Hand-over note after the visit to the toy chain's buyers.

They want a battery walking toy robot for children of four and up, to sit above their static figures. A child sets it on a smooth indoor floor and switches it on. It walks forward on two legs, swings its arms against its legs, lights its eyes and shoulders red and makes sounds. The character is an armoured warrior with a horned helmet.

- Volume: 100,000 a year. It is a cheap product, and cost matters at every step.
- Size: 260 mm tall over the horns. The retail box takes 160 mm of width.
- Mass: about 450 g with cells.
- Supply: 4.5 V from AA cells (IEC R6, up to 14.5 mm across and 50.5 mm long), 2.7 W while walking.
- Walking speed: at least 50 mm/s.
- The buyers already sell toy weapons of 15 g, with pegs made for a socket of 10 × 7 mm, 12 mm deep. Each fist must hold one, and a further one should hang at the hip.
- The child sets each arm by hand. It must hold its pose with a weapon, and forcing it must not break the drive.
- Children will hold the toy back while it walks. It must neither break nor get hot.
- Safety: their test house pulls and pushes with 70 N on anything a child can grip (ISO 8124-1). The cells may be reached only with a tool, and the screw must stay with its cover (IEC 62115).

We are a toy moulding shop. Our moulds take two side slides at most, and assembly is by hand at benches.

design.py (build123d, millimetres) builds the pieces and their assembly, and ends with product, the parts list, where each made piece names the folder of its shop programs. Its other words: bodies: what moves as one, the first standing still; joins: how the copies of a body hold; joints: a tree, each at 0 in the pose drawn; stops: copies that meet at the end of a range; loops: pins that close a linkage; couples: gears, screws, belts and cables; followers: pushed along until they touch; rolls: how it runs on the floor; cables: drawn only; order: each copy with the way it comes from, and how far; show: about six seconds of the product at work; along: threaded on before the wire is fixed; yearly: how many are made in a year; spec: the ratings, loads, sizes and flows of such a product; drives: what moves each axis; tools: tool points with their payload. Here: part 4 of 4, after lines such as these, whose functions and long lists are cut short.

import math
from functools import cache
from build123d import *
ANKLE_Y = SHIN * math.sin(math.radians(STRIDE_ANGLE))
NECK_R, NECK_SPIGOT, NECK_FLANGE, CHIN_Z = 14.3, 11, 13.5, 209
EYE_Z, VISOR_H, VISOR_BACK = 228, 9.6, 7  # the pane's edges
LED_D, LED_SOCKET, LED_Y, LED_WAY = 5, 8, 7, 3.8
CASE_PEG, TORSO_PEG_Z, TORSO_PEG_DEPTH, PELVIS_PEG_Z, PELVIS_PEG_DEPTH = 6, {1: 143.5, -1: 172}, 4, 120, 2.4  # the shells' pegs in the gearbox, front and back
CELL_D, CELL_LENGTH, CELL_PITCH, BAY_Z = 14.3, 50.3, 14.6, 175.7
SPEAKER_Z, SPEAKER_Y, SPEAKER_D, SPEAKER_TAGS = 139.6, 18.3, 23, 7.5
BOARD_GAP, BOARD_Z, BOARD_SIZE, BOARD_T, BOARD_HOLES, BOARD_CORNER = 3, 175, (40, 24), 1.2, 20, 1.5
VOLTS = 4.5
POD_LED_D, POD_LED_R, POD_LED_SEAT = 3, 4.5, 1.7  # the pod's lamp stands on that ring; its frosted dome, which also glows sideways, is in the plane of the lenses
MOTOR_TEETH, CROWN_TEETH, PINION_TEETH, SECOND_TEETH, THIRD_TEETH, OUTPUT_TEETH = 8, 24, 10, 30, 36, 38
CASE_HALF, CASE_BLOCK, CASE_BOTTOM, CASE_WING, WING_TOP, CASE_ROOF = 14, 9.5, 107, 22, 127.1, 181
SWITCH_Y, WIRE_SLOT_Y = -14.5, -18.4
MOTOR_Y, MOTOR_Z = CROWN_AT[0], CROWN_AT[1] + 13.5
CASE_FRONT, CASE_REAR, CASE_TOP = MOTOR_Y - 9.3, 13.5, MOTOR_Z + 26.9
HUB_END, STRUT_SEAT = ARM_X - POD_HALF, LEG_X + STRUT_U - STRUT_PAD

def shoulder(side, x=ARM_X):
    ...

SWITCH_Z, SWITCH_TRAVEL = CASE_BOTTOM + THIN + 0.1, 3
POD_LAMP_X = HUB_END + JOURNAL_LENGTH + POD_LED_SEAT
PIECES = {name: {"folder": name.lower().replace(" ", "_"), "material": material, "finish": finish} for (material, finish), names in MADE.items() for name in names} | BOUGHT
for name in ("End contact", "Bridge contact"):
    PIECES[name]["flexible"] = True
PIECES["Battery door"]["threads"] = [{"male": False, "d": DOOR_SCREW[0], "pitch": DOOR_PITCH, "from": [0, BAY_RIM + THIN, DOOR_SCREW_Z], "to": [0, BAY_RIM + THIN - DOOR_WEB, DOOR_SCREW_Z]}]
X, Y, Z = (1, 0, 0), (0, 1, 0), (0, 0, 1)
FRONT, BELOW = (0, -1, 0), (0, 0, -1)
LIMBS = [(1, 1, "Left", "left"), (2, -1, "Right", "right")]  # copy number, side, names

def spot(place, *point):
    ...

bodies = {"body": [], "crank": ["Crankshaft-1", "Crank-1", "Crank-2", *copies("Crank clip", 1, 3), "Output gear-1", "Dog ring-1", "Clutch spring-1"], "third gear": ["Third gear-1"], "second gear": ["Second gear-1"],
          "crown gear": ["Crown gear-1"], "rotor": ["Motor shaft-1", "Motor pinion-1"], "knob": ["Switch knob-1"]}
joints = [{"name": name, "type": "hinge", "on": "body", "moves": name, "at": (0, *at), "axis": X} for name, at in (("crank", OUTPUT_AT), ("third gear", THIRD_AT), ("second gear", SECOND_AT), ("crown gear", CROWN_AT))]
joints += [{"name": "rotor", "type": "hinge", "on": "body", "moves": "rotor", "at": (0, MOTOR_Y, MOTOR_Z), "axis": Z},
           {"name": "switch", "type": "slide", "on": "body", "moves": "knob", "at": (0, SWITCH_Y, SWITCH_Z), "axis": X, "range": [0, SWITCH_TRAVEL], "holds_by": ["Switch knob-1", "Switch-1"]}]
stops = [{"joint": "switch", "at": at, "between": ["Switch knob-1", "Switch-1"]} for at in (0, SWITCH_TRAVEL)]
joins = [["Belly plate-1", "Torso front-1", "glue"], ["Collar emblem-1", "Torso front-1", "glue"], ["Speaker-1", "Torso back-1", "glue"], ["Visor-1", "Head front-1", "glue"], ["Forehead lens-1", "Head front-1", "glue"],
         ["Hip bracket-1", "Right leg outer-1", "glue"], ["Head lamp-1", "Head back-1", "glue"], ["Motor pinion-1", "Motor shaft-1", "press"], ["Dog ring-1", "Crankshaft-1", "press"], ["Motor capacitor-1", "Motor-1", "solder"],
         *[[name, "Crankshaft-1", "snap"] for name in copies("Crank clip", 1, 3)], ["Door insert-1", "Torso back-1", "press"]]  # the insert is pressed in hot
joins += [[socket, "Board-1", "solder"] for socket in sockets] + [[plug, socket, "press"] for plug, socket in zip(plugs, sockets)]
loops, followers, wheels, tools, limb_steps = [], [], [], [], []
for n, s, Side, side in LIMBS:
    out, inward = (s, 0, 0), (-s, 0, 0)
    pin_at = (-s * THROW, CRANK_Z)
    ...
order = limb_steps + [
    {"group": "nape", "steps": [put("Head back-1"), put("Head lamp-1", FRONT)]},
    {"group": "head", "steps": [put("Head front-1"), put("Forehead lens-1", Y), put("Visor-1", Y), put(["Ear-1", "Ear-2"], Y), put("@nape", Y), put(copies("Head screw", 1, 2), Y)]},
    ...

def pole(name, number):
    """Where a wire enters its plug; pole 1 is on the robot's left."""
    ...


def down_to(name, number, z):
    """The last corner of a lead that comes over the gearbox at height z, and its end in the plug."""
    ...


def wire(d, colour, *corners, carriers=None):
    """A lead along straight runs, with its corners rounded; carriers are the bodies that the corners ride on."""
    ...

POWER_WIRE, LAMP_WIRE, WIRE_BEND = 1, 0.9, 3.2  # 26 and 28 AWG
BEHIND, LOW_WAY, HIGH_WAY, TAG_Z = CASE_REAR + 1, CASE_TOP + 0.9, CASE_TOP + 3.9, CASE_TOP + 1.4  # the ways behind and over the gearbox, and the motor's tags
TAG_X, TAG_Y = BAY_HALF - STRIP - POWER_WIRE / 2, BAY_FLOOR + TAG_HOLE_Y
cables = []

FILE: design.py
for k, s in enumerate((1, -1), 1):
    cell_x, speaker_x, lamp_x, motor_x = (pole(name, k)[0] for name in ("cells", "speaker", "head lamp", "drive"))
    rise, past_peg = pole("drive", k + 2)[0] - 4, CASE_PEG + 0.6 * s
    across_motor = [(7.5 * s, MOTOR_Y - 8.5, TAG_Z), (motor_x, MOTOR_Y - 8.5, TAG_Z)] if s < 0 else [(7.5 * s, MOTOR_Y - 3, TAG_Z), (motor_x, MOTOR_Y - 8.5, TAG_Z)]
    cables += [wire(POWER_WIRE, "red" if s > 0 else "black", (s * TAG_X, TAG_Y, BAY_Z + s * CELL_PITCH), (s * TAG_X, TAG_Y - 1, HIGH_WAY), (cell_x, TAG_Y - 1, HIGH_WAY), *down_to("cells", k, HIGH_WAY)),
               wire(POWER_WIRE, "yellow", (7.5 * s, MOTOR_Y - 1, TAG_Z), *across_motor, *down_to("drive", k, TAG_Z)),
               wire(POWER_WIRE, "red", (SWITCH_TRAVEL * (s > 0), SWITCH_Y - 0.6, SWITCH_Z + 7.5), (SWITCH_TRAVEL * (s > 0), WIRE_SLOT_Y, SWITCH_Z + 7.5), (0.6 * s, WIRE_SLOT_Y, WING_TOP - 4), (0.6 * s, WIRE_SLOT_Y, WING_TOP + 4),
                    (past_peg, WIRE_SLOT_Y, TORSO_PEG_Z[1] - 3), (past_peg, WIRE_SLOT_Y, TORSO_PEG_Z[1] + 5), (rise, WIRE_SLOT_Y, BOARD_Z), (rise, WIRE_SLOT_Y, CASE_TOP), *down_to("drive", k + 2, CASE_TOP)),
               wire(LAMP_WIRE, "white", (4 * s, BEHIND + 0.15, SPEAKER_Z + SPEAKER_TAGS), (speaker_x, BEHIND, TORSO_PEG_Z[-1] - 4), (speaker_x, BEHIND, LOW_WAY), *down_to("speaker", k, LOW_WAY)),
               wire(LAMP_WIRE, "blue", (1.25 * s, LED_Y + 4, EYE_Z), (1.25 * s, LED_Y + 7.5, EYE_Z), (1.25 * s, LED_Y + 7.5, EYE_Z - 9), (lamp_x, 3, CHIN_Z), (lamp_x, 3, HIGH_WAY), *down_to("head lamp", k, HIGH_WAY))]
    # From the lamp on the hub's end, glued into the journal's groove, and through the hub's bore; the pair twists by the arm's swing only
    for n, way, Side, side in LIMBS:
        x = abs(pole(f"{side} lamp", k)[0]) - 1.3
        hub = [spot(shoulder(way, at), 0, 1.25 * s * way, z) for at, z in ((POD_LAMP_X - 4, POD_LED_R), (HUB_END, POD_LED_R - 0.7), (x, POD_LED_R - 1.7))]
        cables.append(wire(LAMP_WIRE, "blue", *hub, (way * x, hub[-1][1], LOW_WAY), *down_to(f"{side} lamp", k, LOW_WAY), carriers=[f"{side} hub"] * 3 + ["body"] * 3))

CRANK_RPM, ADVANCE = 87, 4 * ANKLE_Y  # two strides to a turn of the crank


def walk(start, turns):
    """Switch on, walk from one number of the crank's turns to another, switch off."""
    return [{"move": {"switch": SWITCH_TRAVEL}, "seconds": 0.2}, {"light": True, "seconds": 0.1},
            {"move": {"crank": turns * 360, "roll": turns * ADVANCE}, "seconds": (turns - start) * 60 / CRANK_RPM, "steady": True}, {"move": {"switch": 0}, "seconds": 0.2}, {"light": False, "seconds": 0.1}]


product = {
    "name": "Battery walking toy robot",
    "yearly": 100000,
    "pieces": PIECES,
    "bodies": bodies,
    "joins": joins,
    "joints": joints,
    "stops": stops,
    "loops": loops,
    "couples": [{"follows": "third gear", "drive": "crank", "ratio": -OUTPUT_TEETH / PINION_TEETH, "between": ["Third gear-1", "Output gear-1"]},
                {"follows": "second gear", "drive": "third gear", "ratio": -THIRD_TEETH / PINION_TEETH, "between": ["Second gear-1", "Third gear-1"]},
                {"follows": "crown gear", "drive": "second gear", "ratio": -SECOND_TEETH / PINION_TEETH, "between": ["Crown gear-1", "Second gear-1"]},
                {"follows": "rotor", "drive": "crown gear", "ratio": CROWN_TEETH / MOTOR_TEETH, "between": ["Motor pinion-1", "Crown gear-1"]}],
    "followers": followers,
    "drives": [{"joint": "crank", "by": ["Motor-1", "Motor shaft-1"], "rated": 0.066, "peak": 0.13, "speed": 6 * CRANK_RPM}],  # the peak is where the clutch slips
    "tools": tools,
    "rolls": {"along": FRONT, "wheels": wheels},  # a foot's rollers turn only on its forward stroke, and its pawls lock them on the other
    "cables": cables,
    "order": order,
    "show": [*walk(0, 3), {"move": {"left arm pose": 60, "right arm pose": 75}, "seconds": 0.9}, *walk(3, 5), {"move": {"left arm pose": 0, "right arm pose": 0}, "seconds": 0.7}],
    "spec": {"size": [None, None, 260], "grams": 450, "volts": VOLTS, "watts": 2.7, "loads": [{"on": "Ear-1", "newtons": 70, "way": X}]},
}
